# Benchtop two-component circular glue dispenser

**Who needs it**
- Small assembly shops that bond round caps and housings. Rings laid by hand are uneven, and mixed glue cures in the tools.
- The operator loads one part and presses a button or pedal. The machine lays one closed ring of mixed glue.

**Volume and cost**
- 300 a year, at a factory cost of no more than €1,800.

**Work**
- Rings 5 to 100 mm across, bead about 1 mm, each in 2 s or less.
- Part and fixture together: up to 2 kg and 130 mm across.
- First part: a round cap, 23 mm across and 27 mm high.
- At least 60 mm of free height over the part for loading.
- Ring size and height set without tools. Ring radius within 0.3 mm of its setting.

**Glue**
- Bought 50 ml 1:1 twin cartridges: two bores of 19 mm on 21 mm centres, barrels 21.6 mm outside, flange 27 × 43 × 3 mm, 99 mm long, bayonet nose.
- Bought bayonet mixers and needles, both with Luer lock.
- No part that is kept may need washing free of mixed glue.

**Bench and supplies**
- Within 550 × 550 mm of bench and 850 mm of height, at every setting.
- 20 kg at most, so that one person can move it.
- 230 V mains, 100 W. Shop air of up to 7 bar.
- Dry indoor workshop, with glue drips.

**Safety**
- A push of 100 N backward on the head or the controls breaks nothing.
- EN 60204-1, with an emergency stop.
- After an emergency stop, or when power or air fails, the head must not drop and no glue may flow.

**Design reasoning**

## What the ring, the push and the air ask for

- **Turning.** A 2 kg disc 130 mm across has ½ × 2 × 0.065² = 0.0042 kg m². Reaching 60 rpm in 0.2 s takes 0.0042 × 31.4 = 0.13 N m. With 20° of overlap, the ring takes about 1.3 s.
- **Glue.** A 100 mm ring with a 1 mm bead holds 314 × 0.785 = 247 mm³. The cartridge's two bores have 567 mm², so the plungers move 0.44 mm.
- **Leaning.** With the head at its highest, 100 N at its top acts 550 mm above the column's root: 55 N m.
- **Air.** Everything under pressure must stand 7 bar.

## Turn the part, not the glue

| Choice | Taken | Alternative | Why it loses |
|---|---|---|---|
| Making the ring | Part turns under a standing needle | Needle moves in x and y | Two powered axes would carry a 1.25 kg head with its hoses |
| Pushing the glue | Air piston | Motor and screw | Meters better, but adds a motor, driver and screw drive against the cost aim |
| Shutting the outlet | Pinched throw-away tube | Valve with a wetted seat | Mixed glue cures on the seat |
| Setting radius, depth and height | Hand screws | Motors | Three more drives, used only at changeover |
| Carrying the head | Slotted profile column | Cast C-frame | Needs a pattern and machining for 300 a year |

The column's front stands 155 mm behind the spindle. Above the shaft's end, 44 mm over the deck, a fixture 150 mm across turns freely. The home sensor therefore lies flat, below that level.

## A spindle that keeps glue out

A NEMA 23 stepper drives the shaft directly. It gives 0.6 N m against the 0.13 needed, so there is no reducer. The coupling is rated at 2 N m. At 3,200 steps a turn, one step is 0.1 mm on a 100 mm ring.

Two sealed 6001 bearings sit in one bore, their centres 24 mm apart. An acetal hub overhangs the deck hole and sheds drips. The nest is meant for the 23 mm cap. Its cup is bored to 23.2 mm, as one of 23 would leave the cap no play. A 2 kg part needs its own fixture, gripping the 12 mm shaft on its flat.

## Three hand settings and a short lift

Each setting has an M8 × 1 screw, so one turn is 1 mm. Radius and depth share one dovetail section, screw, nut and gib, which cuts the number of different pieces. Travel of −57 to +3 mm gives rings of about 1 to 120 mm. The needle works 40 to 123 mm over the deck.

An air cylinder of 16 mm bore lifts the head 75 mm on a size 12 rail. At its own 2.5 bar it lifts with 181 × 0.25 = 45 N against 12 N of weight. Going down, cylinder and weight press the stop with 62 N. At 7 bar this would be 153 N; the M5 stop bolt then sees 153 / 14.2 = 11 MPa.

## Pushing and pinching the glue

The 32 mm piston gives 804 × 0.4 = 322 N at 4 bar, or 5.7 bar in the glue before friction. At 7 bar the glue sees 9.9 bar, just inside the tube's rating of 10. A 40 mm bore would give 15.5 bar. Air also returns the piston for a new cartridge.

The valve's 12.5 mm piston shuts with 123 × 0.5 = 61 N against a spring of 15 to 18 N. The closed cones stand 0.64 mm apart on two tube walls of 0.5 mm. Mixed glue touches only mixer, tube, barbs and needle, which are thrown away together.

## Making 300 a year without dies

A €9,000 die would add €30 to each of a year's machines, so no piece needs one.

| Pieces | Material | Process and what it asks |
|---|---|---|
| Base, covers, controller case and lid | Steel DC01, 1.5 mm | Laser, bend, powder coat; constant thickness |
| Post, post plates, wall doubler | Steel S235 | Sawn or laser cut, welded |
| Bench brackets | Steel S235, 3 mm | Laser, bend, powder coat; one shape for both sides |
| Controller face, dog strip | Aluminium 5052 | Laser cut |
| Column | Aluminium 6063 | Sawn profile, tapped cores |
| Carriage, slides, plates, clamps, manifold | Aluminium 6061 | Milled; block shapes, with holes square to their faces |
| Bearing housing, glue drive, valve barrel | Aluminium 6061 | Turned |
| Shaft, spacer, plungers, swivel post, valve piston, nozzle | Stainless 303 | Turned |
| Lead screws; stop rod; valve spring | Stainless 304 | Rolled and turned; cut; coiled |
| Lead nuts, gibs, valve body | Brass C360 | Turned or sawn; slides well on steel and anodising |
| Nest, drip hub | Acetal | Turned |
| Boards | FR4 | Etched and fitted |

Bought parts include motor, driver, 24 V supply, bearings, bushes, rail, lift cylinder, air valves, regulators, switches, display, knobs and seals.

## Hoses and leads

Five hoses and the two leads of the lift's reed switches rise from the deck to the head in a tied 13 mm bundle, with loops above it for the lift. Five cables run inside the controller's post. The main board's sockets all have different numbers of ways, so leads cannot be swapped.

## Building and servicing

1. Weld and coat the base; fit stiffener, column foot and feet.
2. Put the spindle unit in from below and screw it from above.
3. Stand the column, lower the finished arm over it, add the top plate with the height screw, and set the gibs.
4. Hang plate, glue drive and outlet.
5. Fit post and controller, then the rear and bottom covers with their units.
6. Screw the bench brackets to the base's sides. On site, bolt each through the bench top with an M6 × 60 bolt, washers and nut, which the parts list still has to include.

Leads to both covers are 150 mm longer than needed, so an open cover can lie beside the base. Holder, barrel and cap stay a numbered set, because the cap's port is marked while the threads are tight. The price is that these three are replaced together.

## Check against the brief

- **Cost:** not costed; parts and hours must be priced against €1,800 before release. Hand settings, shared slide pieces and the absence of dies serve it.
- **Rings 5 to 100 mm:** met, 1 to 120.
- **2 s:** the spindle meets it at 1.3 s. Glue flow is to be tested. At 130 mm³/s, a 100 mm ring in 2 s, needle, barb and tube take about 3.5 bar for each Pa s, so glue over about 1.6 Pa s misses even before the mixer takes its share; the buyer must name the glue, and needle, barb and tube be sized for it.
- **2 kg, 130 mm:** met by drive and room, as 150 mm is clear; the gripping fixture isn't in the model yet.
- **First cap:** met. The cup leaves a 23 mm cap 0.2 mm of play, so the cap sits at most 0.1 mm off centre. Caps wider than 23.1 mm need a wider cup.
- **Loading height 60 mm:** met; 75 mm of lift less the cap's 6.5 mm boss leaves 68.5.
- **Setting without tools:** met for ring size and height. The needle's tilt needs a key.
- **Radius within 0.3 mm:** to be tested. Tightening the column lock may move the needle by about 0.1 mm. The runout of each new needle adds to this and has to be worked out too. The cap's play shifts the ring on the cap by up to 0.1 mm, but doesn't change its radius.
- **Cartridge, mixer, needle:** met; slots of 22 and 3.2 mm take barrels and flange, and 90 mm of stroke covers the pistons' 89.
- **No washing:** met; all that mixed glue touches is thrown away.
- **Bench space:** met, 469 × 482 mm. The highest hose loop reaches about 765 mm. Room for the rod lock, and for the guard both open and shut, is still to be checked.
- **20 kg:** met, 15.7 kg estimated; 4.3 are left for guard and rod lock.
- **230 V, 100 W:** to be tested. Shaft power at 200 rpm is 0.6 × 20.9 = 12.6 W and four valve coils take 12 W; motor losses come on top.
- **7 bar:** the glue barrel's thinnest wall sees 0.7 × 18.45 / 1.55 = 8.3 MPa. The glue tube, at 9.9 bar against a rating of 10, has almost no margin: a relief valve must cap the glue air, or tube and barb be stronger. The assembled air and glue circuits are to be tested.
- **100 N push:** to be tested. The column sees 55,000 / 4,300 = 13 MPa, and the controller's post, pushed at the keys, 38,700 / 3,500 = 11 MPa; slides, rail and joints still need a load test. Free-standing, the machine would tip first: with its centre of mass estimated 154 mm ahead of the rear feet, about 43 N on the keys, or 33 N at the top of the raised head, would lift the front. Two brackets therefore bolt the front to the bench. Against 100 N at the head's top they must hold (100 × 709 − 152 × 154) / 336 = 141 N. If one takes it all, its leg sees 141 × 13.5 / 50 = 38 MPa, and its M6 bolt, with the leg's leverage, 141 × 26.5 / 13 = 287 N, or 14 MPa.
- **Emergency stop or power failure:** the outlet shuts and the glue piston vents; that the pinched tube seals fully is to be tested. The lift valve closes and traps the air that carries the head; how far a moving head runs on, and how slowly a raised one creeps down, is to be tested. The rod lock described below must also close at these stops.
- **Air failure:** missed. The closed lift valve holds a head that rests at the top, but one that is still moving sinks, slowed by the throttles. The spring opens the outlet, and leftover pressure can make it dribble. The lift cylinder needs a rod lock that grips without air and lets go only once air carries the head again, and the outlet a spring that shuts it and air that opens it; both have to be sized.
- **EN 60204-1:** missed, and the wiring is still to be tested. The descending needle has no guard and needs a risk assessment. It must get a clear guard, with an interlock that lets neither head nor spindle move while it is open; the rod lock must grip then too, as trapped air can leak. The guard's hinge, its switch and the room it sweeps have to be worked out.

Two points stay open. The dose follows time and pressure, so it drifts as the glue thickens: a bead of about 1 mm isn't shown, and pressure and purging must be worked out for each glue. The spindle has no encoder, so lost steps show only at the once-a-turn home signal; the controller must check each ring against it.

## Needle and lost air

The model that follows doesn't have the guard, the rod lock or the spring-shut outlet yet. All three hold up release.

design.py (build123d, millimetres) builds the pieces and their assembly, and ends with product, the parts list, where each made piece names the folder of its shop programs. Its other words: bodies: what moves as one, the first standing still; joins: how the copies of a body hold; joints: a tree, each at 0 in the pose drawn; stops: copies that meet at the end of a range; couples: gears, screws, belts and cables; springs: their two ends; cables: drawn only; order: each copy with the way it comes from, and how far; show: about six seconds of the product at work; carries: the load of its use; yearly: how many are made in a year; spec: the ratings, loads, sizes and flows of such a product; drives: what moves each axis; tools: tool points with their payload. Part 1 of 4:

FILE: design.py
"""Benchtop two-component circular glue dispenser.

A stepper turns the work under a slanted needle. An air piston empties a 50 ml twin cartridge through a static
mixer and a throw-away tube, which a valve pinches shut. An air slide lifts the head; three hand screws set its
height, radius and depth.
"""
import math
from collections import namedtuple
from functools import cache

from build123d import *


# ---------------------------------------------------------------- standards
G18 = 9.728  # pipe thread G1/8
PITCH = {3: 0.5, 4: 0.7, 5: 0.8, 6: 1, 8: 1.25, G18: 0.907}
FINE = 1  # pitch of every fine thread
CLEARANCE = {3: 3.4, 4: 4.5, 5: 5.5, 6: 6.6, 8: 9}
COUNTERBORE = {3: (6.5, 3.2), 4: (8, 4.4), 5: (9.5, 5.2)}
CAP_HEAD = {3: 5.5, 4: 7, 5: 8.5, 6: 10, 8: 13}
HEX_KEY = {3: 2.5, 4: 3, 5: 4, 6: 5, 8: 6}
NUT = {3: (5.5, 2.4), 4: (7, 3.2), 5: (8, 4.7), 8: (13, 6.8)}  # across flats, height
CLINCH = {3: (4.2, 6.3, 1.5), 4: (5.4, 7.9, 2)}  # shank, body, height
WASHER = {3: (7, 3.2, 0.5), 5: (10, 5.3, 1)}  # outside, bore, thickness
DRILL_POINT, LEAD_IN = 140, 0.4
DOWEL, DOWEL_FIT = 3, dict(press=2.98, slip=3.02)
WAYS = {"+X": (1, 0, 0), "-X": (-1, 0, 0), "+Y": (0, 1, 0), "-Y": (0, -1, 0), "+Z": (0, 0, 1), "-Z": (0, 0, -1)}

# Like holes in one face: the way it looks, its coordinate, and the other two coordinates of each hole.
Holes = namedtuple("Holes", "face level points d depth blind reamed tap counterbore countersink", defaults=(False, False, None, None, None))


def clear(face, level, points, m, depth, head=None):
    """Clearance holes for screws whose heads stand proud, or lie "bored" or "sunk"."""
    return Holes(face, level, points, CLEARANCE[m], depth, counterbore=COUNTERBORE[m] if head == "bored" else None, countersink=2.24 * m if head == "sunk" else None)


def tapped(face, level, points, m, depth, through=False, pitch=None, drilled=None, spot_face=None):
    pitch = pitch or PITCH[m]
    drilled = drilled or (depth if through else depth + 2.5 * pitch)
    return Holes(face, level, points, round(m - pitch + 0.01, 1), drilled, not through, tap=(m, pitch, depth), counterbore=spot_face)


def doweled(face, level, points, fit, depth, through=False):
    return Holes(face, level, points, DOWEL_FIT[fit], depth, not through, True)


def far_mouth(holes):
    """The lead-in at the other end of a through hole."""
    way = 1 if holes.face[0] == "+" else -1
    return Holes("+-"[way > 0] + holes.face[1], holes.level - way * holes.depth, holes.points, holes.d, 0, countersink=holes.d + 2 * LEAD_IN)


def grid(across, along, u=0, v=0):
    return [(u + i * across / 2, v + k * along / 2) for i in (-1, 1) for k in (-1, 1)]


def shifted(points, du, dv):
    return [(u + du, v + dv) for u, v in points]


def spots(face, level, points):
    """A place for each point of a face, with z out of that face."""
    k = "XYZ".index(face[1])
    return [Plane((*p[:k], level, *p[k:]), x_dir=WAYS["+Y" if k == 0 else "+X"], z_dir=WAYS[face]).location for p in points]


def seats(holes, proud=0):
    """Where the heads of the screws in these holes bear."""
    return [p * Pos(0, 0, proud - (holes.counterbore[1] if holes.counterbore else 0)) for p in spots(*holes[:3])]


# ---------------------------------------------------------------- base (origin: middle of the lower front edge)
BASE_W, BASE_H = 350, 132
BASE_D, DECK_D, REAR_SLOPE = 380, 326, 15  # behind the deck it falls away, and reaches under the controller's back
SHEET, BEND_R = 1.5, 1.5
EDGE_BREAK = 0.3  # on cut edges, and not drawn: steel blanks are brushed before they are bent, other pieces chamfered or tumbled
SLOPE, SLOPE_RUN = 25, 55
LIP = 55  # turned in under front and rear
FOOT_D, FOOT_RUBBER, FOOT_H = 28, 20, 27
DECK_Z = FOOT_H + BASE_H
FEET = [(x, y) for x in (-129, 129) for y in (28, BASE_D - 16)]
RIVET_NUT_D, RIVET_NUT_HEAD = 11, 1.5  # blind rivet nuts M8 take the feet
# Brackets bolt the front to the bench (origin: under the base's side; x away from the base). Their gap lets the bolts draw the feet down.
BENCH_Y, BENCH_GAP, BENCH_W, BENCH_LEG, BENCH_H, BENCH_T = 28, 0.5, 40, 28, 60, 3
BENCH_SCREWS = [(BENCH_Y - 12, 24), (BENCH_Y + 12, 24)]  # in both sides
BENCH_HOLES = dict(side=clear("+X", BENCH_T, shifted(BENCH_SCREWS, -BENCH_Y, FOOT_H - BENCH_GAP), 4, BENCH_T), bench=clear("+Z", BENCH_T, [(15, 0)], 6, BENCH_T))
BENCH_AT = [Location((x, BENCH_Y, BENCH_GAP), (0, 0, turn)) for x, turn in ((-BASE_W / 2, 180), (BASE_W / 2, 0))]
GAUGE_X, REGULATOR_X, START_X = -118, -60, 2
GAUGE_D, REGULATOR_NECK, START_D = 40, 30, 19
PANEL_PLAY = 0.3
HOSE_XY, GROMMET_HOLE, BUNDLE_D = (-21, 280), 22, 13
STOP_YZ, RETURN_YZ, BUTTON_D, BUTTON_DEEP = (180, 76), (45, 55), 22, 38  # mushroom stop and the glue piston's return button, in the right side
RETURN_SOCKETS = [(0, -5), (0, 5)]  # air in, air out
EARTH_XY = (-50, -8)  # on the rear slope
BASE_AT = Pos(0, 0, FOOT_H)
ON_SLOPE = Location((0, SLOPE_RUN / 2, BASE_H - SLOPE_RUN / 2 * math.tan(math.radians(SLOPE))), (SLOPE, 0, 0))
REAR_H = BASE_H - (BASE_D - DECK_D) * math.tan(math.radians(REAR_SLOPE))
ON_REAR_SLOPE = Location((0, (DECK_D + BASE_D) / 2, (BASE_H + REAR_H) / 2), (-REAR_SLOPE, 0, 0))
GAUGE_AT, REGULATOR_AT, START_AT = (BASE_AT * ON_SLOPE * Pos(x, 0, 0) for x in (GAUGE_X, REGULATOR_X, START_X))
REGULATOR_BODY, REGULATOR_PORT_Z, GAUGE_PORT_Z = 40, -38, -34

# rear cover (origin: middle of its inner face; y points down)
REAR_XZ, REAR_OPENING, REAR_COVER = (15, 58), (216, 72), (252, 104)
REAR_SCREWS = grid(236, 88)
INLET_XY, INLET_CUTOUT = (-85, 0), (27.5, 47.5)  # IEC C14 with switch and fuse
PEDAL_XY, PEDAL_D = (45, 15), 12  # GX12 socket
FILTER_XY, FILTER_HOLE, FILTER_L, SHUT_OFF_L = (82, -6), 17, 40, 36
FILTER_SCREWS = [(-14, 0), (14, 0)]
REAR_EARTH_XY = (45, -20)
VENT, VENT_PITCH = (50, 4), 10
REAR_VENTS = [(-50 + VENT_PITCH * k, 0) for k in range(8)]
REAR_AT = BASE_AT * spots("+Y", BASE_D, [REAR_XZ])[0]

# bottom cover and what stands on it (origin: middle of its upper face)
BOTTOM_W, BOTTOM_D, BOTTOM_RIM_W, BOTTOM_RIM_L, BOTTOM_RIM_H = 337, 300, 346, 264, 12
BOTTOM_SCREWS = [(x, y) for x in (-155, 0, 155) for y in (-143, 143)]
BOTTOM_VENTS = [(30 + VENT_PITCH * k, -92) for k in range(11)]
BOTTOM_EARTH_XY = (-5, 20)
SUPPLY_XY, SUPPLY_SIZE, SUPPLY_SCREWS = (-98, 18), (129, 97, 30), [(-13.5, -14.5), (-13.5, 18.5)]  # its screws may go in 3
DRIVER_XY, DRIVER_SIZE, DRIVER_SCREWS = (-100, -85), (118, 75, 34), [(-56, 0), (56, 0)]
STRIP_XY, STRIP_WAYS, STRIP_PITCH, STRIP_H, STRIP_SCREWS = (5, -75), 12, 8, 14, [(0, -53), (0, 53)]
BOTTOM_AT = BASE_AT * Pos(0, BASE_D / 2, 0)

# valve manifold: line air from the right feeds lift and outlet, regulated air from the left feeds the glue piston
MANIFOLD_XY, MANIFOLD_L, MANIFOLD_W, MANIFOLD_H = (75, -5), 96, 50, 24
STATIONS = (-30, -8, 12)  # glue, outlet, lift
EXHAUST_Y, GALLERY_Z, TAKE_OFF_X = 16, 11, 31
VALVE_H, VALVE_OUTLET_Y, VALVE_SCREWS = 28, 14, [(-6, -7), (6, 7)]
SANDWICH_H = 15  # a regulator under the lift's valve gives it 2.5 bar
MANIFOLD_HOLES = dict(
    line=tapped("+X", MANIFOLD_L / 2, [(0, GALLERY_Z)], G18, 8, drilled=60),
    regulated=tapped("-X", -MANIFOLD_L / 2, [(0, GALLERY_Z)], G18, 8, drilled=22),
    exhausts=tapped("+X", MANIFOLD_L / 2, [(-EXHAUST_Y, GALLERY_Z), (EXHAUST_Y, GALLERY_Z)], G18, 8, drilled=82),
    ports=Holes("+Z", MANIFOLD_H, [(x, y) for x in STATIONS for y in (-EXHAUST_Y, 0, EXHAUST_Y)], 4.5, 11, blind=True),
    take_off=tapped("+Z", MANIFOLD_H, [(TAKE_OFF_X, 0)], G18, 7, drilled=11),
    valves=tapped("+Z", MANIFOLD_H, [p for x in STATIONS for p in shifted(VALVE_SCREWS, x, 0)], 3, 6),
    feet=tapped("-Z", 0, [(-35, -8), (35, 8)], 4, 8))
MANIFOLD_AT = BOTTOM_AT * Pos(*MANIFOLD_XY)

# ---------------------------------------------------------------- spindle (origin: its axis, on the deck); profiles are (diameter, z)
SPINDLE_XY = (80, 105)
SPINDLE_AT = Pos(*SPINDLE_XY, DECK_Z)
SPINDLE_SCREWS = grid(56, 40)
STIFFENER_T = 8
UNDER_DECK = -SHEET - STIFFENER_T
BEARING_BORE, BEARING_D, BEARING_W = 12, 28, 8  # 6001-2RS
BEARING_TOP, SPACER_L = -1.6, 16  # the deck keeps the upper ring in
BEARING_Z = (BEARING_TOP - BEARING_W, BEARING_TOP - 2 * BEARING_W - SPACER_L)
HOUSING_FLANGE = 11
FLANGE_Z, HOUSING_END = UNDER_DECK - HOUSING_FLANGE, BEARING_Z[1] - 2
MOTOR_Z, MOTOR_SIDE, MOTOR_PILOT, MOTOR_SCREWS = -71, 56.4, 38.1, grid(47.14, 47.14)  # NEMA 23
SPIGOT_D = 36
HOUSING_OUT = [(37, HOUSING_END), (MOTOR_PILOT, HOUSING_END + 0.5), (MOTOR_PILOT, FLANGE_Z), (79, FLANGE_Z), (80, FLANGE_Z + 0.5), (80, UNDER_DECK - 0.5),
               (79, UNDER_DECK), (SPIGOT_D - 0.05, UNDER_DECK), (SPIGOT_D - 0.05, BEARING_TOP - 0.5), (35, BEARING_TOP)]
HOUSING_IN = [(24, HOUSING_END), (24, BEARING_Z[1]), (BEARING_D, BEARING_Z[1]), (BEARING_D, BEARING_TOP - 0.5), (29, BEARING_TOP)]
BRACKET_SCREWS = [(-24, 0), (24, 0), (0, -24), (0, 24)]
HOUSING_HOLES = dict(deck=tapped("+Z", UNDER_DECK, SPINDLE_SCREWS, 5, HOUSING_FLANGE, through=True), bracket=clear("+Z", UNDER_DECK, BRACKET_SCREWS, 4, HOUSING_FLANGE, "bored"))
BRACKET_SIDE, BRACKET_BORE, BRACKET_WINDOW = 58, MOTOR_PILOT + 0.05, 20
COUPLING_Z, COUPLING_L, COUPLING_BORE, COUPLING_SCREWS = -50, 25, 8, [(0, -6), (0, 6)]
BRACKET_HOLES = dict(housing=tapped("+Z", FLANGE_Z, BRACKET_SCREWS, 4, 11), motor=tapped("-Z", MOTOR_Z, MOTOR_SCREWS, 4, 9),
                     window=Holes("+X", BRACKET_SIDE / 2, [(0, COUPLING_Z)], BRACKET_WINDOW, 14))
SHAFT_TOP, SHAFT_STEP, SHOULDER_TOP, FLAT = 44, -37, 0.5, 0.5
JOURNAL = BEARING_BORE + 0.01  # k6
HUB_SEAT = BEARING_BORE + 0.06  # the acetal hub goes on and comes off with about 120 N
SHAFT_OUT = [(7, -49), (7.98, -48.5), (7.98, SHAFT_STEP), (11, SHAFT_STEP), (JOURNAL, SHAFT_STEP + 0.5), (JOURNAL, BEARING_TOP), (16, BEARING_TOP), (16, SHOULDER_TOP),
             (HUB_SEAT, SHOULDER_TOP), (HUB_SEAT, 4.5), (11.96, 5.5), (11.96, SHAFT_TOP - 0.5), (11, SHAFT_TOP)]
CIRCLIP_GROOVE = (11.5, BEARING_Z[1] - 1.1, BEARING_Z[1])  # DIN 471, 12 x 1
SHAFT_FLATS = [(COUPLING_BORE / 2 - FLAT, -48, -40), (BEARING_BORE / 2 - FLAT, 34, 42)]  # from the axis, from z, to z
SPACER_OUT = [(27.3, 0), (27.9, 0.3), (27.9, SPACER_L - 0.3), (27.3, SPACER_L)]
SPACER_IN = [(24, 0), (24, SPACER_L)]
HUB_OUT = [(30, 0), (30, 1.5), (15, 2), (15, 3.5), (14, 4)]
HUB_IN = [(BEARING_BORE, 0), (BEARING_BORE, 4)]
NEST_D, NEST_FOOT, NEST_TOP, WORK_D, WORK_SEAT = 33, 14, 103, 23, 78
NEST_OUT = [(16, NEST_FOOT), (21, 33), (NEST_D - 1, 33), (NEST_D, 33.5), (NEST_D, NEST_TOP - 0.5), (NEST_D - 1, NEST_TOP)]
NEST_SOCKET = [(13, NEST_FOOT), (BEARING_BORE, NEST_FOOT + 0.5), (BEARING_BORE, SHAFT_TOP)]
CUP_D = WORK_D + 0.2  # play for the work
NEST_CUP = [(WORK_D - 4, WORK_SEAT - 1), (WORK_D - 4, WORK_SEAT), (CUP_D, WORK_SEAT), (CUP_D, NEST_TOP - 0.5), (CUP_D + 1, NEST_TOP)]
FINGER_W, FINGER_Y, FINGER_Z = 14, 3, 73  # a slot in its back vents the cup, and lets a fingertip under the work
NEST_SCREW_Z, MAGNET_Z, MAGNET_L = 38, 38.5, 8
NEST_HOLES = dict(screw=tapped("+X", NEST_D / 2, [(0, NEST_SCREW_Z)], 5, 12, through=True), magnet=tapped("+Y", NEST_D / 2, [(0, MAGNET_Z)], 6, 12, through=True))
INDEX_PIN_XY = (17, -20)  # datum for setting up fixtures
# The home sensor lies flat behind the nest, lower than the shaft's end, so that a wide fixture turns over it
SENSOR_W, SENSOR_L, SENSOR_T, SENSOR_SCREWS = 10, 26, 7, [(0, -3), (0, 7)]
SENSOR_POST_XY, SENSOR_POST_W, SENSOR_POST_Y, SENSOR_POST_H = (2, 32), 12, (-8, 12), MAGNET_Z - SENSOR_T / 2
SENSOR_POST_HOLES = dict(sensor=tapped("+Z", SENSOR_POST_H, SENSOR_SCREWS, 3, 11), foot=tapped("-Z", 0, [(0, 0)], 5, 12))

# ---------------------------------------------------------------- column (origin: its axis, on the foot)
COLUMN_XY, COLUMN_W, COLUMN_D, COLUMN_L = (123, 275), 60, 30, 383  # profile 30 x 60, slot 8
COLUMN_FOOT_T = 6
COLUMN_AT = Pos(*COLUMN_XY, DECK_Z + COLUMN_FOOT_T)
SLOT_X, SLOT_LIP, CORE_D = 15, 2.2, 6.8
CORES = [(-SLOT_X, 0), (SLOT_X, 0)]
HALF_SLOT = [(4.1, 0), (4.1, -SLOT_LIP), (8.25, -SLOT_LIP), (8.25, -5), (4.25, -9)]
HALF_VOID = [(4.5, 12.8), (4.5, 9), (8.5, 5), (8.5, -5), (4.5, -9), (4.5, -12.8)]
COLUMN_HOLES = dict(foot=tapped("-Z", 0, CORES, 8, 18), top=tapped("+Z", COLUMN_L, CORES[1:], 8, 18))
ANGLE_LEG, ANGLE_W, ANGLE_WALL, ANGLE_HOLE = 26, 17, 4, 17  # cast corner brackets
ANGLES_AT = [Location((SLOT_X, -COLUMN_D / 2, 0), (0, 0, -90)), Location((-COLUMN_W / 2, 0, 0), (0, 0, 180))]
COLUMN_FOOT = [(-12, -78), (42, -78), (42, 32), (-56, 32), (-56, -16), (-12, -16)]
COLUMN_FOOT_SCREWS = [(0, -62), (26, -62), (26, 24), (-30, 24)]
COLUMN_FOOT_HOLES = dict(deck=clear("+Z", 0, COLUMN_FOOT_SCREWS, 6, COLUMN_FOOT_T), column=clear("+Z", 0, CORES, 8, COLUMN_FOOT_T),
                         angles=tapped("+Z", 0, [(SLOT_X, -COLUMN_D / 2 - ANGLE_HOLE), (-COLUMN_W / 2 - ANGLE_HOLE, 0)], 5, COLUMN_FOOT_T, through=True))
TO_COLUMN = (COLUMN_XY[0] - SPINDLE_XY[0], COLUMN_XY[1] - SPINDLE_XY[1])
STIFFENER_X, STIFFENER_Y = (-42, 84), (-42, 204)  # ties spindle and column together under the deck
STIFFENER_HOLES = dict(spindle=clear("+Z", -SHEET, SPINDLE_SCREWS, 5, STIFFENER_T),
                       sensor=clear("-Z", UNDER_DECK, [SENSOR_POST_XY], 5, STIFFENER_T, "sunk"),
                       column=clear("+Z", -SHEET, shifted(CORES, *TO_COLUMN), 8, STIFFENER_T),
                       foot=tapped("+Z", -SHEET, shifted(COLUMN_FOOT_SCREWS, *TO_COLUMN), 6, STIFFENER_T, through=True),
                       pin=Holes("+Z", -SHEET, [INDEX_PIN_XY], 3.96, STIFFENER_T, reamed=True))

# hand screws: M8 x 1 in brass nuts, journals in flanged bushes
LEAD_D, LEAD_JOURNAL, LEAD_NUT_D, LEAD_NUT_L, LEAD_ROOM = 8, 6, 12, 12, 9
BUSH_D, BUSH_L, BUSH_FLANGE, END_PLAY = 8, 4, 1, 0.05
KEEPER_AT, KEEPER_D = 4, 10.5  # a set screw in a groove backs the press fit
LEAD_NUT_GROOVE = (KEEPER_D, -KEEPER_AT - 1.55, 1.55 - KEEPER_AT)
LEAD_NUT_OUT = [(11.4, -LEAD_NUT_L), (LEAD_NUT_D + 0.04, 1 - LEAD_NUT_L), (LEAD_NUT_D + 0.04, -0.3), (11.4, 0)]

# height setting
HEIGHT_RANGE = (-70, 13)
HEIGHT_SCREW_XY, HEIGHT_LOCK_STUD = (13, 28), 30
LOCK_BAR_L, LOCK_BAR_HOLES = 48, [(0, 0), (0, 16)]  # in the rear slot: the knob draws it tight, a stud keeps it upright
TOP_X, TOP_T, TOP_BOSS_T, BEHIND = (-6, 27), 6, 10, 38  # BEHIND: rear face of top plate, carriage and nut plate
TOP_HOLES = dict(column=clear("+Z", TOP_T, CORES[1:], 8, TOP_T, "sunk"), bushes=Holes("-Z", TOP_T - TOP_BOSS_T, [HEIGHT_SCREW_XY], BUSH_D, TOP_BOSS_T, reamed=True))
TOP_HOLES["upper_bush"] = far_mouth(TOP_HOLES["bushes"])
TOP_AT = COLUMN_AT * Pos(0, 0, COLUMN_L)
HEIGHT_THREAD_L, HEIGHT_JOURNAL_L, KNOB_PIN_Z, HEIGHT_PIN_D = 168, 26, 7, 2
HEIGHT_END_PLAY = 0.4  # the knob is pinned, and the carriage's weight keeps it on its bush
HEIGHT_KNOB_Z = TOP_BOSS_T + 2 * BUSH_FLANGE + HEIGHT_END_PLAY
HEIGHT_PIN_Z = HEIGHT_KNOB_Z + KNOB_PIN_Z
HEIGHT_SCREW_AT = TOP_AT * Pos(*HEIGHT_SCREW_XY, TOP_T + BUSH_FLANGE - HEIGHT_KNOB_Z)
CARRIAGE_Z, CARRIAGE_H, CARRIAGE_X, CARRIAGE_BEVEL = 302, 63, (-40, 45), (10, 14)
# Two brass gibs, behind the column and to its right, draw the cross guide and the left cheek against it
CARRIAGE_PLAY, CARRIAGE_LEAD_IN, GIB_BACK = 0.02, 1, 0.3  # GIB_BACK: room to set a gib either way
FLAT_GIB_T, FLAT_GIB_Z, FLAT_GIB_BEVEL, FLAT_GIB_DIMPLE = 3, (1.5, 61.5), 0.6, (4.2, 1.2)
REAR_GIB_W, REAR_GIB_SCREWS, SIDE_GIB_W, SIDE_GIB_SCREWS = 59, [(x, z) for x in (-24, 24) for z in (16, 55)], 28, [(0, 16), (0, 44)]
CARRIAGE_FRONT, CARRIAGE_FLOOR = -COLUMN_D / 2 - CARRIAGE_PLAY, COLUMN_D / 2 + FLAT_GIB_T + GIB_BACK
CARRIAGE_WAY = (-COLUMN_W / 2 - CARRIAGE_PLAY, COLUMN_W / 2 + FLAT_GIB_T + GIB_BACK)
CROSS_Z, CHEEK_X, BAR_SCREW = 16, (-35, 37.5), 9  # cross guide on the carriage; its screws lie BAR_SCREW off its middle
CARRIAGE_HOLES = dict(guide=clear("+Y", BEHIND, [(x, CROSS_Z + k * BAR_SCREW) for x in CHEEK_X for k in (-1, 1)], 4, BEHIND - CARRIAGE_FRONT)._replace(counterbore=(8, 15)),
                      lock=clear("+Y", BEHIND, [(-SLOT_X, 32 - y) for _, y in LOCK_BAR_HOLES], 5, BEHIND - CARRIAGE_FLOOR),
                      screw=Holes("-Z", 0, [HEIGHT_SCREW_XY], LEAD_ROOM, CARRIAGE_H),
                      plate=tapped("-Z", 0, [(-1, 27), (27, 27)], 5, 10),
                      dowels=doweled("-Y", CARRIAGE_FRONT, [(x, CROSS_Z) for x in CHEEK_X], "press", 6),
                      rear_gib=tapped("+Y", BEHIND, REAR_GIB_SCREWS, 4, 10, through=True), gib_room=clear("-Y", CARRIAGE_FLOOR, REAR_GIB_SCREWS, 4, BEHIND - CARRIAGE_FLOOR - 10)._replace(blind=True),
                      side_gib=tapped("+X", CARRIAGE_X[1], SIDE_GIB_SCREWS, 4, CARRIAGE_X[1] - CARRIAGE_WAY[1], through=True))
REAR_GIB_HOLES = dict(lock=clear("+Y", FLAT_GIB_T, CARRIAGE_HOLES["lock"].points, 5, FLAT_GIB_T))
CARRIAGE_AT = COLUMN_AT * Pos(0, 0, CARRIAGE_Z)
REAR_GIB_AT, SIDE_GIB_AT = CARRIAGE_AT * Pos(0, COLUMN_D / 2), CARRIAGE_AT * Location((COLUMN_W / 2, 0, 0), (0, 0, -90))

# ---------------------------------------------------------------- trim slides
# Both have one section (origin: on the bar's shoulders at the end block; x toward the knob, z toward the sliding block).
RADIUS_RANGE, DEPTH_RANGE = (-57, 3), (-25, 25)
BAR_W, BAR_T, BLOCK_W, BLOCK_T, END_L, LEAD_Z = 29, 12, 30, 25, 29, 16
TAIL_W, TAIL_H, TAIL_ANGLE, GROOVE_H, GIB_W, GIB_L, SLIDE_PLAY = 18, 5.5, 60, 6, 3, 60, 0.03
TAIL_LEAD_IN = (0.5, 3)  # each flank, over the first of its length
TAIL_LEAN = 1 / math.tan(math.radians(TAIL_ANGLE))
TAIL_ROOT = TAIL_W / 2 - TAIL_H * TAIL_LEAN  # half widths at the shoulders
GROOVE_MOUTH = TAIL_ROOT + GIB_W / 2 + SLIDE_PLAY
GIB_SCREWS, GIB_GAP = (-20, 0, 20), 0.2
GIB_SEAT = GROOVE_MOUTH + GROOVE_H / 2 * TAIL_LEAN - 1.4  # floor of the dimples that the gib screws stand in
DIMPLE_D = 3.2
DOG_SLOT_W, DOG_SLOT_Z = 5, 8.5
CROSS_BAR, CROSS_BLOCK, CROSS_DOG = -105, (-107, -4), -89  # far end of the bar, ends of the block, stop screw
DEPTH_BAR, DEPTH_BLOCK, DEPTH_DOG = -114, (-86, -26), -56
CROSS_X, DEPTH_X, DEPTH_Y = 26, -91, 45  # cross slide on the carriage, depth slide on the cross slide
CROSS_AT = CARRIAGE_AT * Plane((CROSS_X, CARRIAGE_FRONT - BAR_T, CROSS_Z), x_dir=(1, 0, 0), z_dir=(0, -1, 0)).location
DEPTH_AT = CROSS_AT * Plane((DEPTH_X, BLOCK_W / 2 + BLOCK_T, -DEPTH_Y), x_dir=(0, 0, -1), z_dir=(0, -1, 0)).location
STACK_SCREWS, STACK_DOWELS = grid(20, 9, 0, LEAD_Z), [(-6.5, LEAD_Z), (6.5, LEAD_Z)]
END_SCREWS, END_DOWELS = [(23.5, -BAR_SCREW), (23.5, BAR_SCREW)], [(5, 0), (23.5, 0)]
TRIM_THREAD_L, TRIM_JOURNAL_L, TRIM_FLAT = 70, 41, (LEAD_JOURNAL / 2 - FLAT, 33, 40)
TRIM_KNOB_Z, TRIM_GRUB_Z = END_L + 2 * BUSH_FLANGE + END_PLAY, 5.5
ON_LEAD = Plane((-BUSH_FLANGE, 0, LEAD_Z), x_dir=(0, -1, 0), z_dir=(1, 0, 0)).location
CROSS_LOCK_X, DEPTH_LOCK_X, LOCK_STUD = 8, 15, 22
ROD_D, ROD_L, ROD_Y, ROD_END = 5, 116, 21.5, 43  # stop rod that repeats a radius
ROD_CLAMP = [(0, BLOCK_W / 2), (END_L, BLOCK_W / 2), (END_L, 25), (14, 30), (0, 30)]
ROD_CLAMP_SCREWS = [(6, 6.5), (16, 6.5)]


def block_holes(ends, room):
    middle = ends[1] - GIB_L / 2
    return dict(nut=Holes("+X", ends[1], [(0, LEAD_Z)], LEAD_ROOM, room, blind=room < ends[1] - ends[0], reamed=True, counterbore=(LEAD_NUT_D, LEAD_NUT_L)),
                keeper=tapped("+Y", BLOCK_W / 2, [(ends[1] - KEEPER_AT, LEAD_Z)], 3, 11, through=True),
                gib=tapped("+Y", BLOCK_W / 2, [(middle + x, GROOVE_H / 2) for x in GIB_SCREWS], 3, 7, through=True))


def bar_holes(dog):
    return dict(end=clear("-Z", -BAR_T, END_SCREWS, 4, BAR_T), end_dowels=doweled("-Z", -BAR_T, END_DOWELS, "press", BAR_T, through=True),
                dog=tapped("-Z", -BAR_T, [(dog, -GIB_W / 2)], 4, BAR_T + TAIL_H, through=True, spot_face=(8, 4)))


CROSS_GUIDE_HOLES = dict(bar_holes(CROSS_DOG), carriage=tapped("-Z", -BAR_T, shifted(CARRIAGE_HOLES["guide"].points, -CROSS_X, -CROSS_Z), 4, 8),
                         dowels=doweled("-Z", -BAR_T, shifted(CARRIAGE_HOLES["dowels"].points, -CROSS_X, -CROSS_Z), "slip", 6))
RAM_HOLES = dict(bar_holes(DEPTH_DOG), plate=tapped("-X", DEPTH_BAR, [(-BAR_SCREW, -BAR_T / 2), (BAR_SCREW, -BAR_T / 2)], 5, 12))
CROSS_SLIDE_HOLES = dict(block_holes(CROSS_BLOCK, 72), stack=clear("-Y", -BLOCK_W / 2, shifted(STACK_SCREWS, DEPTH_X, 0), 4, BLOCK_W),
                         dowels=doweled("+Y", BLOCK_W / 2, shifted(STACK_DOWELS, DEPTH_X, 0), "slip", 6))
DEPTH_BLOCK_HOLES = dict(block_holes(DEPTH_BLOCK, GIB_L), stack=tapped("+Z", BLOCK_T, [(-DEPTH_Y - z, x) for x, z in STACK_SCREWS], 4, 12),
                         dowels=doweled("+Z", BLOCK_T, [(-DEPTH_Y - z, x) for x, z in STACK_DOWELS], "press", 5.5))
BUSH_HOLES = Holes("+X", END_L, [(0, LEAD_Z)], BUSH_D, END_L, reamed=True)
BOTH_ENDS = dict(bushes=BUSH_HOLES, inner_bush=far_mouth(BUSH_HOLES), bar=tapped("-Z", 0, END_SCREWS, 4, 9.5), dowels=doweled("-Z", 0, END_DOWELS, "slip", 5))
END_HOLES = dict(BOTH_ENDS, side_lock=tapped("-Y", -BLOCK_W / 2, [(CROSS_LOCK_X, LEAD_Z)], 4, 12, through=True), clamp=tapped("+Y", BLOCK_W / 2, ROD_CLAMP_SCREWS, 4, 7))
RAM_END_HOLES = dict(BOTH_ENDS, lock=tapped("+Z", BLOCK_T, [(DEPTH_LOCK_X, 0)], 4, 6, through=True))
ROD_CLAMP_HOLES = dict(rod=Holes("-X", 0, [(ROD_Y, LEAD_Z)], ROD_D + 0.1, END_L), block=clear("+Y", 30, ROD_CLAMP_SCREWS, 4, 15, "bored"),
                       grip=tapped("+Z", BLOCK_T, [(5.5, ROD_Y), (24, ROD_Y)], 4, 8.5, drilled=10))
NUT_PLATE_T, NUT_PLATE_X, NUT_PLATE_FRONT, NUT_PLATE_GAP = 8, (-8, 45), -52, 2
NUT_PLATE_HOLES = dict(nut=Holes("-Z", -NUT_PLATE_T, [HEIGHT_SCREW_XY], LEAD_NUT_D, NUT_PLATE_T, reamed=True),
                       keeper=tapped("+Y", BEHIND, [(HEIGHT_SCREW_XY[0], -KEEPER_AT)], 3, 5, through=True),
                       carriage=clear("-Z", -NUT_PLATE_T, CARRIAGE_HOLES["plate"].points, 5, NUT_PLATE_T),
                       lock=clear("-Z", -NUT_PLATE_T, [(CROSS_X + CROSS_LOCK_X, CARRIAGE_FRONT - BAR_T - LEAD_Z)], 5, NUT_PLATE_T))

# ---------------------------------------------------------------- lift (origin: on the lift plate's face, under the rod; y up, z forward)
LIFT, LIFT_STROKE, LIFT_BODY_L, LIFT_PORTS = 75, 80, 132, (6, 126)  # the stop screw takes the last 5 of the stroke
RAM_XY, RAM_PLAY = (-10, 89), 0.12
RAM_SEAT, RAM_SEAT_Y = 1, (RAM_XY[1] - BAR_T / 2 - TAIL_H - RAM_PLAY / 2, RAM_XY[1] + BAR_T / 2 + RAM_PLAY / 2)  # the ram's end stands in a channel, which keeps the lift plumb
LIFT_PLATE_T, LIFT_PLATE_X, LIFT_PLATE_Y = 8, (-26, 56), (-47, 100)
LIFT_AT = DEPTH_AT * Plane((DEPTH_BAR + RAM_SEAT - LIFT_PLATE_T, -RAM_XY[0], RAM_XY[1] - BAR_T / 2), x_dir=(0, 1, 0), z_dir=(-1, 0, 0)).location
RAIL_X, RAIL_Y, RAIL_L, RAIL_H, RUNNER_SCREWS = 28, 32.5, 135, 13, grid(20, 20)  # miniature rail 12
RAIL_SCREWS = [(0, 25 * k) for k in range(-2, 3)]
RAIL_DOWELS = [(RAIL_X - 6 - DOWEL / 2, RAIL_Y + y) for y in (-50, 50)]  # the rail's side lies against them
ROD_Z = RAIL_H / 2
NOSE_NUT = (14, 4)  # the cylinder is turned until its ports face left, and then this nut is drawn tight
MOUNT_W, MOUNT_T, MOUNT_FRONT, MOUNT_SCREWS = 32, 12, 18.5, [(-10, -LIFT_PLATE_T / 2), (10, -LIFT_PLATE_T / 2)]
STOP_X, STOP_BLOCK_X, STOP_BLOCK_H, STOP_BLOCK_T, STOP_BLOCK_SCREWS = 51, (-58, 5.5), 12, 12, [(-52, 6), (-19, 6), (-9, 6)]
STOP_BLOCK_XY = (STOP_X, LIFT_PLATE_Y[0])
CLIP_XY, CLIP_EYE = (4, -10), (15, 8)  # hose clip on the back
LIFT_PLATE_HOLES = dict(ram=clear("+Z", 0, shifted([(-BAR_SCREW, 0), (BAR_SCREW, 0)], *RAM_XY), 5, LIFT_PLATE_T, "bored"),
                        rail=tapped("+Z", 0, shifted(RAIL_SCREWS, RAIL_X, RAIL_Y), 3, LIFT_PLATE_T, through=True),
                        stop=tapped("+Z", 0, shifted(STOP_BLOCK_SCREWS, *STOP_BLOCK_XY) + [CLIP_XY], 4, LIFT_PLATE_T, through=True),
                        mount=tapped("+Y", LIFT_PLATE_Y[1], MOUNT_SCREWS, 4, 10), dowels=doweled("+Z", 0, RAIL_DOWELS, "press", LIFT_PLATE_T, through=True))
MOUNT_HOLES = dict(nose=Holes("-Y", 0, [(0, ROD_Z)], 10.2, MOUNT_T, counterbore=(20, MOUNT_T - 4)), plate=clear("+Y", MOUNT_T, MOUNT_SCREWS, 4, MOUNT_T))
STOP_BLOCK_HOLES = dict(plate=clear("+Z", STOP_BLOCK_T, STOP_BLOCK_SCREWS, 4, STOP_BLOCK_T, "bored"), stop=tapped("+Y", STOP_BLOCK_H, [(0, ROD_Z)], 5, STOP_BLOCK_H, through=True))
MOUNT_AT, STOP_BLOCK_AT = LIFT_AT * Pos(0, LIFT_PLATE_Y[1]), LIFT_AT * Pos(*STOP_BLOCK_XY)
LIFT_CYLINDER_AT = MOUNT_AT * spots("+Y", MOUNT_T, MOUNT_HOLES["nose"].points)[0]
LIFT_CAP_FLAT, LIFT_PISTON_Z = 8, LIFT_BODY_L / 2 + LIFT_STROKE / 2 - LIFT
REED_Z = (LIFT_PISTON_Z, LIFT_PISTON_Z + LIFT)  # over the piston's magnet, down and up
THROTTLES_AT = [LIFT_CYLINDER_AT * Plane((-LIFT_CAP_FLAT, 0, z), x_dir=(0, 0, way), z_dir=(-1, 0, 0)).location for z, way in zip(LIFT_PORTS, (1, -1))]
LUG_W, LUG_H, LUG_T, LUG_Y, LUG_SCREWS = 26, 12, 12, -21, [(-8.5, 0), (8.5, 0)]
FLOAT_L = 30  # a floating joint between rod and lug gives 0.5 each way
LUG_HOLES = dict(saddle=tapped("+Z", 0, LUG_SCREWS, 4, LUG_T, through=True), rod=tapped("+Y", LUG_H / 2, [(0, ROD_Z - RAIL_H)], 5, LUG_H, through=True))
SADDLE_T, SADDLE_X, SADDLE_Y = 8, (-15, 45), (-58, 22)
PLATE_SCREWS = [(20, -21), (39, -35), (20, -50)]
SADDLE_HOLES = dict(runner=clear("+Z", SADDLE_T, shifted(RUNNER_SCREWS, RAIL_X, 0), 3, SADDLE_T, "bored"),
                    lug=clear("+Z", SADDLE_T, shifted(LUG_SCREWS, 0, LUG_Y), 4, SADDLE_T, "bored"),
                    plate=tapped("+Z", SADDLE_T, PLATE_SCREWS, 4, SADDLE_T, through=True))
SADDLE_AT = LIFT_AT * Pos(0, 0, RAIL_H)

# backing plate (origin: on its back)
PLATE_T, PLATE_TOP, PLATE_FOOT, PLATE_RIGHT, PLATE_TOE, PLATE_SLANT = 6, 95, -143, 55, (-25, -18), 30
PLATE = [(PLATE_TOE[0], PLATE_FOOT), (PLATE_TOE[1], PLATE_FOOT), (PLATE_RIGHT, PLATE_FOOT + (PLATE_RIGHT - PLATE_TOE[1]) * math.tan(math.radians(PLATE_SLANT))),
         (PLATE_RIGHT, PLATE_TOP), (-38, PLATE_TOP)]
PLATE_SLOT_XY, PLATE_SLOT = (-10, -67), (24, 7)
DOG_W, DOG_Y, DOG_T, DOG_SCREWS = 8, (-8, 40), 19, [(0, 3), (0, 33)]
DOG_STRIP_T, DOG_STRIP_EYE, PIN_HOLE = 2, (0, -3), 2
CLAMP_Y, CLAMP_W, CLAMP_H, CLAMP_SCREWS, CLAMP_GAP, CLAMP_EAR, STRAP_T = 87, 72, 16, [(-29, 0), (29, 0)], 1, 9, 4
HEAD_OUT, HEAD_Y = 26, 32  # glue cylinder's axis before the plate; its lower end
SWIVEL_XY = (-14, -103)
PLATE_HOLES = dict(saddle=clear("+Z", PLATE_T, PLATE_SCREWS, 4, PLATE_T), dog=clear("+Z", PLATE_T, shifted(DOG_SCREWS, STOP_X, 0), 3, PLATE_T),
                   tapped=tapped("+Z", PLATE_T, [SWIVEL_XY, (-25, 40), (25, 40)], 5, PLATE_T, through=True),
                   pins=Holes("+Z", PLATE_T, [(17, 14), (-3, -98)], PIN_HOLE, PLATE_T),
                   clamp=clear("-Z", 0, shifted(CLAMP_SCREWS, 0, CLAMP_Y), 5, PLATE_T, "sunk"))
DOG_HOLES = dict(plate=tapped("+Z", 0, DOG_SCREWS, 3, 9))
RETURN_HOSE_XY = (18.7, 18.7)  # the return hose rises through the clamp, behind the barrel
RETURN_HOSE_HOLE = Holes("+Z", CLAMP_H / 2, [RETURN_HOSE_XY], 5, CLAMP_H, countersink=5 + 2 * LEAD_IN)
CLAMP_HOLES = dict(plate=tapped("+Y", HEAD_OUT, CLAMP_SCREWS, 5, 11.5), strap=tapped("-Y", CLAMP_GAP / 2, CLAMP_SCREWS, 5, 11.5),
                   hose=RETURN_HOSE_HOLE, hose_mouth=far_mouth(RETURN_HOSE_HOLE))
STRAP_HOLES = dict(clamp=clear("-Y", -CLAMP_GAP / 2 - CLAMP_EAR, CLAMP_SCREWS, 5, CLAMP_EAR))
PLATE_AT = SADDLE_AT * Pos(0, 0, SADDLE_T)
CLAMP_AT, HEAD_AT = (PLATE_AT * spots("+Y", y, [(0, PLATE_T + HEAD_OUT)])[0] for y in (CLAMP_Y, HEAD_Y))

# ---------------------------------------------------------------- glue drive (origin: its axis, at the holder's lower face)
# The piston is double acting. It stays where a shot leaves it, and air from the return button brings it home for a new cartridge.
GLUE_STROKE, BORE, BARREL_D, BARREL_L, BARREL_Z, CAP_D = 90, 32, 40, 104, 38, 47
HOLDER_THREAD, HOLDER_TOP, HOLDER_FLOOR = 36, 45, 41.5
HOLDER_OUT = [(CAP_D - 1, 0), (CAP_D, 0.5), (CAP_D, 26), (BARREL_D, BARREL_Z), (HOLDER_THREAD, BARREL_Z), (HOLDER_THREAD, HOLDER_TOP - 0.8), (HOLDER_THREAD - 1.6, HOLDER_TOP)]
HOLDER_IN = [(30, HOLDER_FLOOR), (30, HOLDER_TOP - 0.3), (30.6, HOLDER_TOP)]
HOLDER_RELIEF = (34.4, BARREL_Z, BARREL_Z + 2)  # takes the barrel's O-ring
# 50 ml 1:1 cartridge, one barrel behind the other: its pistons, 8 long, travel 89 in bores of 19 and give 50.5 ml
TWIN, TUBE_D, TUBE_BORE, CARTRIDGE_L = 21, 21.6, 19, 99
TWINS = [(0, -TWIN / 2), (0, TWIN / 2)]
CARTRIDGE_FLANGE, FLANGE_R, LEDGE, FLANGE_T, CARTRIDGE_PLAY = (27, 43), 10, 19, 3, 0.2
CARTRIDGE_END = LEDGE + FLANGE_T - CARTRIDGE_L
FUNNEL_YZ, FUNNEL_DEPTH = (-18, LEDGE + (FLANGE_T + CARTRIDGE_PLAY) / 2), 6  # root of the 90 degree lead-in to the flange's slot
KEEPER_Z, KEEPER_M, KEEPER_L = 5.6, 4, 20  # a cone point in the waist between the barrels centres them under the pads
KEEPER_TIP = math.sqrt((TUBE_D / 2) ** 2 - (TWIN / 2 - KEEPER_M / 2) ** 2) - KEEPER_M / 2
PAD_D, PAD_T, PAD_Z, PLUNGER_D = 18.4, 5, LEDGE + FLANGE_T + 1, 6
PAD_ROOM_W, PAD_ROOM = PAD_D + 1, PAD_Z + PAD_T + 0.5
PLUNGER_BORE, PLUNGER_GROOVE = PLUNGER_D + 0.2, (8.6, 37, 39)  # O-rings 6 x 1.5
RETURN_Z, RETURN_TURN, RETURN_SEAT = 33.5, 45, 19.5  # return air enters from the right rear
HOLDER_HOLES = dict(plungers=Holes("+Z", HOLDER_FLOOR, TWINS, PLUNGER_BORE, HOLDER_FLOOR - PAD_ROOM),
                    air=Holes("+Z", HOLDER_FLOOR, [(0, 0)], 3, HOLDER_FLOOR - RETURN_Z, blind=True),
                    keeper=tapped("+X", CAP_D / 2, [(0, KEEPER_Z)], KEEPER_M, 13, through=True))
RETURN_HOLES = dict(port=tapped("+X", CAP_D / 2, [(0, RETURN_Z)], 5, 10, drilled=CAP_D / 2, spot_face=(11, CAP_D / 2 - RETURN_SEAT)))
BARREL_OUT = [(BARREL_D - 0.6, 0), (BARREL_D, 0.3), (BARREL_D, BARREL_L - 0.8), (BARREL_D - 1.6, BARREL_L)]
BARREL_SEAL, BARREL_NUT_L, BARREL_THREAD_L = (36.9, 2.2), HOLDER_TOP - BARREL_Z, 14
SEAL_LEAD_IN, SEAL_LEAD_ANGLE, BORE_Z = 1.5, 20, 8.5  # both ends of the bore lead the piston's O-ring in, ISO 3601-2
BORE_MOUTH = BORE + 2 * SEAL_LEAD_IN * math.tan(math.radians(SEAL_LEAD_ANGLE))
BARREL_IN = [(37.5, 0), (BARREL_SEAL[0], 0.5), BARREL_SEAL, (HOLDER_THREAD, BARREL_SEAL[1]), (HOLDER_THREAD, BARREL_NUT_L), (HOLDER_THREAD - FINE, BARREL_NUT_L),
             (HOLDER_THREAD - FINE, BORE_Z), (BORE_MOUTH, BORE_Z), (BORE, BORE_Z + SEAL_LEAD_IN), (BORE, BARREL_L - SEAL_LEAD_IN), (BORE_MOUTH, BARREL_L)]
# Threads end where they will: the cap's port is marked with holder, barrel and cap screwed tight, and the three stay a set.
CAP_SKIRT, CAP_TOP, CAP_ROOF, CAP_SEAL, CAP_PORT_Z, CAP_PORT_TURN = 20, 13, 8, 1.2, 6.5, 44
CAP_OUT = [(CAP_D - 1, -CAP_SKIRT), (CAP_D, 0.5 - CAP_SKIRT), (CAP_D, CAP_TOP - 1), (CAP_D - 2, CAP_TOP)]
CAP_IN = [(41, -CAP_SKIRT), (41, -12), (BARREL_D, -12), (BARREL_D, 0), (36, 0), (36, CAP_SEAL), (20, CAP_SEAL), (20, CAP_ROOF)]
CAP_RELIEF = (40.4, -3, 0)
CAP_HOLES = dict(port=tapped("+X", CAP_D / 2, [(0, CAP_PORT_Z)], 5, 7, drilled=15, spot_face=(12, 1)),
                 plug=tapped("+Z", CAP_TOP, [(0, 0)], 5, CAP_TOP - CAP_ROOF, through=True))
CAP_AT = HEAD_AT * Location((0, 0, BARREL_Z + BARREL_L), (0, 0, CAP_PORT_TURN))
PISTON_Z, PISTON_BOSS = HOLDER_TOP + GLUE_STROKE, 3
PISTON_T = BARREL_Z + BARREL_L + CAP_SEAL - PISTON_Z
PISTON_OUT = [(27.4, -PISTON_BOSS), (28, 0.3 - PISTON_BOSS), (28, 0), (BORE - 0.1, 0), (BORE - 0.1, PISTON_T - 0.5), (BORE - 1, PISTON_T)]
PISTON_GROOVE = (27.6, 2.5, 5.9)  # squeezes the O-ring 12 %, and keeps it between the lead-ins over the whole stroke
PLUNGER_Z, PLUNGER_STUD, PLUNGER_FLATS = PAD_Z + PAD_T, (4, 6), (5, 2, 7)  # stud: thread, length; flats: across, from z, to z
PLUNGER_L = PISTON_Z - PISTON_BOSS - PLUNGER_Z
PISTON_HOLES = dict(plungers=tapped("-Z", -PISTON_BOSS, TWINS, PLUNGER_STUD[0], PLUNGER_STUD[1] + 0.5))
PLUNGER_OUT = [(PLUNGER_D - 0.4, 0), (PLUNGER_D, 0.2), (PLUNGER_D, PLUNGER_L - 1), (PLUNGER_D - 0.6, PLUNGER_L), (PLUNGER_STUD[0], PLUNGER_L),
               (PLUNGER_STUD[0], PLUNGER_L + PLUNGER_STUD[1] - 0.5), (PLUNGER_STUD[0] - 1, PLUNGER_L + PLUNGER_STUD[1])]
PLUNGER_RELIEF = (3.1, PLUNGER_L, PLUNGER_L + 1.2)
PLUNGER_HOLES = dict(pad=tapped("-Z", 0, [(0, 0)], 3, 6))
PAD_OUT = [(PAD_D - 2, 0), (PAD_D, 1), (PAD_D, PAD_T - 0.5), (PAD_D - 1, PAD_T)]
PAD_HOLES = dict(screw=clear("-Z", 0, [(0, 0)], 3, PAD_T, "sunk"))
MIXER_L, LUER_L, LUER_TIP, LUER_TAPER, LUER_LOCK, LUER_PITCH = 85, 8, 3.95, 0.06, 7.8, 2.5  # Luer lock, ISO 80369-7
LUER_ROOT, MIXER_LUER_L = LUER_TIP + LUER_TAPER * LUER_L, 10
MIXER_LUER = [(LUER_TIP, 0), (LUER_TIP + LUER_TAPER * MIXER_LUER_L, MIXER_LUER_L)]

# ---------------------------------------------------------------- outlet valve (origin: the needle's tip)
# Mixed glue wets only mixer, tube, both barbs and needle, which are thrown away together. The tube enters the body from behind and
# lies on a 90 degree seat; air drives the stem's cone down on it, and a spring lifts the stem. It is drawn open.
TILT, TILT_RANGE = 29, (-16, 14)  # 45 to 15 degrees from upright
SWIVEL_L, SWIVEL_D, PIVOT_X, PIVOT_Z = 31, 10, 13, 70
SWIVEL_OUT = [(SWIVEL_D - 0.4, 0), (SWIVEL_D, 0.2), (SWIVEL_D, SWIVEL_L - 0.2), (SWIVEL_D - 0.4, SWIVEL_L)]
PIVOT_D = 5.1  # one M5 screw clamps holder and post to the backing plate, and holds 3 N m
VALVE_THREAD, COLLAR_D, COLLAR_Z, COLLAR_FLAT = 14, 16, 73, 7  # the collar's flat lies against the holder's ear, and keeps the body from turning
RING_W, RING_Z, EAR_X, EAR_TIP = 18, (77, 85), (COLLAR_FLAT + 0.1, 17.5), 65.5
RING_HOLES = dict(body=Holes("-Z", RING_Z[0], [(0, 0)], VALVE_THREAD + 0.1, RING_Z[1] - RING_Z[0]), pivot=Holes("-Y", -RING_W / 2, [(PIVOT_X, PIVOT_Z)], PIVOT_D, RING_W))
SWIVEL_AT = PLATE_AT * Pos(*SWIVEL_XY, PLATE_T)
PIVOT_AT = SWIVEL_AT * Pos(0, 0, SWIVEL_L + RING_W / 2)
OUTLET_AT = PIVOT_AT * Rot(0, 0, TILT) * Rot(-90, 0, 0) * Pos(-PIVOT_X, 0, -PIVOT_Z)
LUER_Z, NEEDLE_RIM, NOSE_Z, NOSE_THREAD, NOSE_THREAD_Z, BODY_Z, BODY_TOP = 17, (22.5, 24), 28, 10, 44, 52, 91
LUER = [(LUER_TIP, LUER_Z), (LUER_ROOT, LUER_Z + LUER_L)]
# The nozzle is a tip nut: its lip lies under the needle's rim, and clamps needle and barb against the body's nose.
NOZZLE_Z, NOZZLE_TOP, NOZZLE_D, NOZZLE_FLATS, NOZZLE_HEX_Z = 20, BODY_Z - 1, 14.6, 13, 38
NOZZLE_OUT = [(9, NOZZLE_Z), (10, NOZZLE_Z + 0.5), (10, 35), (NOZZLE_D, 40), (NOZZLE_D, NOZZLE_TOP - 0.8), (NOZZLE_FLATS, NOZZLE_TOP)]
NOZZLE_IN = [(6.8, NOZZLE_Z), (6.8, NEEDLE_RIM[0]), (8, NEEDLE_RIM[0]), (8, 40), (NOSE_THREAD - FINE, 40), (NOSE_THREAD - FINE, 42), (NOSE_THREAD, 42), (NOSE_THREAD, NOZZLE_TOP)]
PINCH_D, PINCH_BORE, PINCH_BEND, PINCH_STROKE = 2.5, 1.5, 7.5, 2.8  # fully shut, the cones stand 0.64 apart on two walls of 0.5
SEAT_APEX, STEM_APEX, STEM_BORE, THROAT_D, THROAT_Z, NOSE_BORE = 59.3, 63, 8.5, 6, 56, 2.9
BODY_OUT = [(7.3, NOSE_Z), (7.9, NOSE_Z + 0.3), (7.9, NOSE_THREAD_Z - 1), (NOSE_THREAD, NOSE_THREAD_Z), (NOSE_THREAD, BODY_Z), (12.8, BODY_Z), (13.8, BODY_Z + 0.5), (13.8, COLLAR_Z),
            (COLLAR_D, COLLAR_Z), (COLLAR_D, RING_Z[0]), (VALVE_THREAD, RING_Z[0]), (VALVE_THREAD, BODY_TOP - 0.7), (VALVE_THREAD - 1.4, BODY_TOP)]
BODY_IN = [(NOSE_BORE, NOSE_Z), (NOSE_BORE, THROAT_Z - 0.6), (THROAT_D, THROAT_Z), (THROAT_D, SEAT_APEX + THROAT_D / 2), (STEM_BORE, SEAT_APEX + STEM_BORE / 2),
           (STEM_BORE, BODY_TOP - 0.3), (STEM_BORE + 0.6, BODY_TOP)]
BODY_RELIEF = (8.6, BODY_Z - 2, BODY_Z)
TUBE_SLANT, TUBE_SPOT_FACE = 45, (4, 3.3)  # the drill starts on a spot face in the body's back
TUBE_WAY = Location((0, 0, 61.5), (-TUBE_SLANT, 0, 0))  # along the seat, and just clear of it
TUBE_HOLES = dict(tube=Holes("+Z", 12, [(0, 0)], 3, 8.5, counterbore=TUBE_SPOT_FACE))

PINCH_OUT = Location((0, 0, (SEAT_APEX + STEM_APEX) / 2), (-TUBE_SLANT, 0, 0)) * Pos(0, 0, 14)  # where the tube's free loop begins
VALVE_BORE, VALVE_ROOF, VALVE_TOP, VALVE_FLATS, VALVE_FLATS_Z = 12.5, 115, 123, 11, 117
VALVE_BARREL_OUT = [(15.4, RING_Z[1]), (16, RING_Z[1] + 0.3), (16, 112), (12, VALVE_TOP)]
VALVE_BARREL_IN = [(VALVE_THREAD, RING_Z[1]), (VALVE_THREAD, BODY_TOP + 1.5), (VALVE_THREAD - FINE, BODY_TOP + 1.5), (VALVE_THREAD - FINE, 95), (VALVE_BORE, 96.5),
                   (VALVE_BORE, VALVE_ROOF), (5, VALVE_ROOF), (5, VALVE_TOP)]
VALVE_BARREL_HOLES = dict(vent=Holes("+Y", 8, [(0, 99)], 1.5, 2.5))
VALVE_PISTON_Z = 108
VALVE_PISTON_OUT = [(5, STEM_APEX + 2.5), (7, STEM_APEX + 3.5), (7, 70), (STEM_BORE - 0.05, 70.7), (STEM_BORE - 0.05, BODY_TOP + PINCH_STROKE), (9.4, BODY_TOP + PINCH_STROKE),
                    (9.4, VALVE_PISTON_Z), (VALVE_BORE - 0.08, VALVE_PISTON_Z), (VALVE_BORE - 0.08, VALVE_ROOF - 0.5), (VALVE_BORE - 1, VALVE_ROOF)]
VALVE_PISTON_GROOVE = (9.85, 111, 113)
VALVE_SPRING = dict(wire=1, outer=11.8, active_coils=6, free_length=30, fitted_length=VALVE_PISTON_Z - BODY_TOP)  # 15 to 18 N against the air's 61

# ---------------------------------------------------------------- controller (origin: middle of the lower front edge)
POST_SIDE, POST_WALL, POST_L, POST_XY = 40, 2, 340, (-153, 304)
POST_PLATE_T, GLAND_THREAD, POST_PLATE_SCREWS, POST_Y = 4, 20, grid(28, 28), 40  # a plate caps each end of the tube
POST_AT = Pos(*POST_XY, DECK_Z + POST_PLATE_T)
# The doubler is welded under the deck and to the left side. The post's bush finds its hole, and four screws come up through it
DOUBLER_X, DOUBLER_Y, DOUBLER_T = (SHEET - BASE_W / 2 - POST_XY[0], 25), (-80, 20), 4
DOUBLER_AT = POST_AT * Pos(0, 0, -POST_PLATE_T - SHEET - DOUBLER_T)
POST_PLATE_HOLES = dict(screws=tapped("+Z", POST_PLATE_T, POST_PLATE_SCREWS, 4, POST_PLATE_T, through=True),
                        gland=tapped("+Z", POST_PLATE_T, [(0, 0)], GLAND_THREAD, POST_PLATE_T, through=True, pitch=1.5))
CASE_W, CASE_H = 226, 90
CASE_D, CASE_FLANGE, CASE_FLANGE_Z, CASE_RELIEF = 120, 14, (4, 86), 4
CASE_AT = POST_AT * Pos(0, -POST_Y, POST_L + POST_PLATE_T)
CASE_EARTH_XY = (-92, 45)
CASE_FEET = grid(200, 90, 0, CASE_D / 2)
FACE_W, FACE_H, FACE_T, FACE_Z = 223, 87, 2, 46
FACE_AT = CASE_AT * spots("-Y", FACE_T, [(0, FACE_Z)])[0]  # the face's back, at its middle
FACE_SCREWS = grid(211, 47)
CASE_SCREWS = shifted(FACE_SCREWS, 0, FACE_Z)
CASE_HOLES = dict(face=Holes("-Y", FACE_T, CASE_SCREWS, CLINCH[3][0], SHEET), lid=Holes("+Y", CASE_D - SHEET, CASE_SCREWS, CLINCH[3][0], SHEET))
DISPLAY_X, DISPLAY_BEZEL, DISPLAY_SCREWS, DISPLAY_BACK = -48.5, (76, 50), grid(88, 65), 6
BOARD_T, BOARD_HOLE = 1.6, 3.2
KEY_BOARD_X, KEY_BOARD, KEY_BOARD_BACK = 51, (94, 72), 10
KEY_BOARD_SCREWS = [(-42, -31), (42, -12), (-42, 11), (42, 31)]
KEY_PITCH, KEY_CAP = 15, (10, 7)
KEYS = [(KEY_PITCH * (k - 2.5), -3) for k in range(6)]
LAMPS, LAMP_D = [(x, 21) for x, _ in KEYS[:3]], 5
DIAL_XY, TOGGLES, RESET_XY, CONTROL_D = (-7, -25), [(-28, -25), (16, -25)], (32, -25), 6
MAIN_BOARD, MAIN_BOARD_Y, MAIN_BOARD_Z, MAIN_BOARD_SCREWS = (160, 60), 85, 10, grid(150, 50)
PLUG_PITCH, PLUG_STARTS = 2.5, dict(power=(-63, -24), valves=(-43, -24), step=(-23, -24), display=(-3, -24), keys=(32.5, -24), inputs=(32.5, 24))
PLUG_WAYS = dict(power=3, valves=5, step=6, display=4, keys=10, inputs=8)  # JST XH: no two alike, so that each lead fits only its own socket
PLUG_XY = {name: (x + PLUG_WAYS[name] * PLUG_PITCH / 2, y) for name, (x, y) in PLUG_STARTS.items()}
DIAL_LUGS, DIAL_LUG_D, DIAL_FLAT, DIAL_GRUB_Z = [(0, -5.6), (0, 5.6)], 2.8, 1.5, 20  # EC11 encoder
DIAL_BUSH_D, DIAL_BUSH_TOP, DIAL_TOP = 7, 13.5, 26.5  # its bushing passes through the face; heights are above the board
KEY_PLUG_XY, PLUG_H = (20, 22), 10
KEY_BOARD_AT = FACE_AT * Pos(KEY_BOARD_X, 0, -KEY_BOARD_BACK - BOARD_T)
MAIN_BOARD_AT = CASE_AT * Pos(0, MAIN_BOARD_Y, MAIN_BOARD_Z)
DISPLAY_AT = FACE_AT * Pos(DISPLAY_X, 0, -DISPLAY_BACK)


# ================================================================ features
def block(xs, ys, zs, mode=Mode.ADD):
    """A box between two x, two y and two z; a single size lies about 0."""
    spans = [s if isinstance(s, tuple) else (-s / 2, s / 2) for s in (xs, ys, zs)]
    with Locations(tuple((a + b) / 2 for a, b in spans)):
        Box(*(abs(b - a) for a, b in spans), mode=mode)
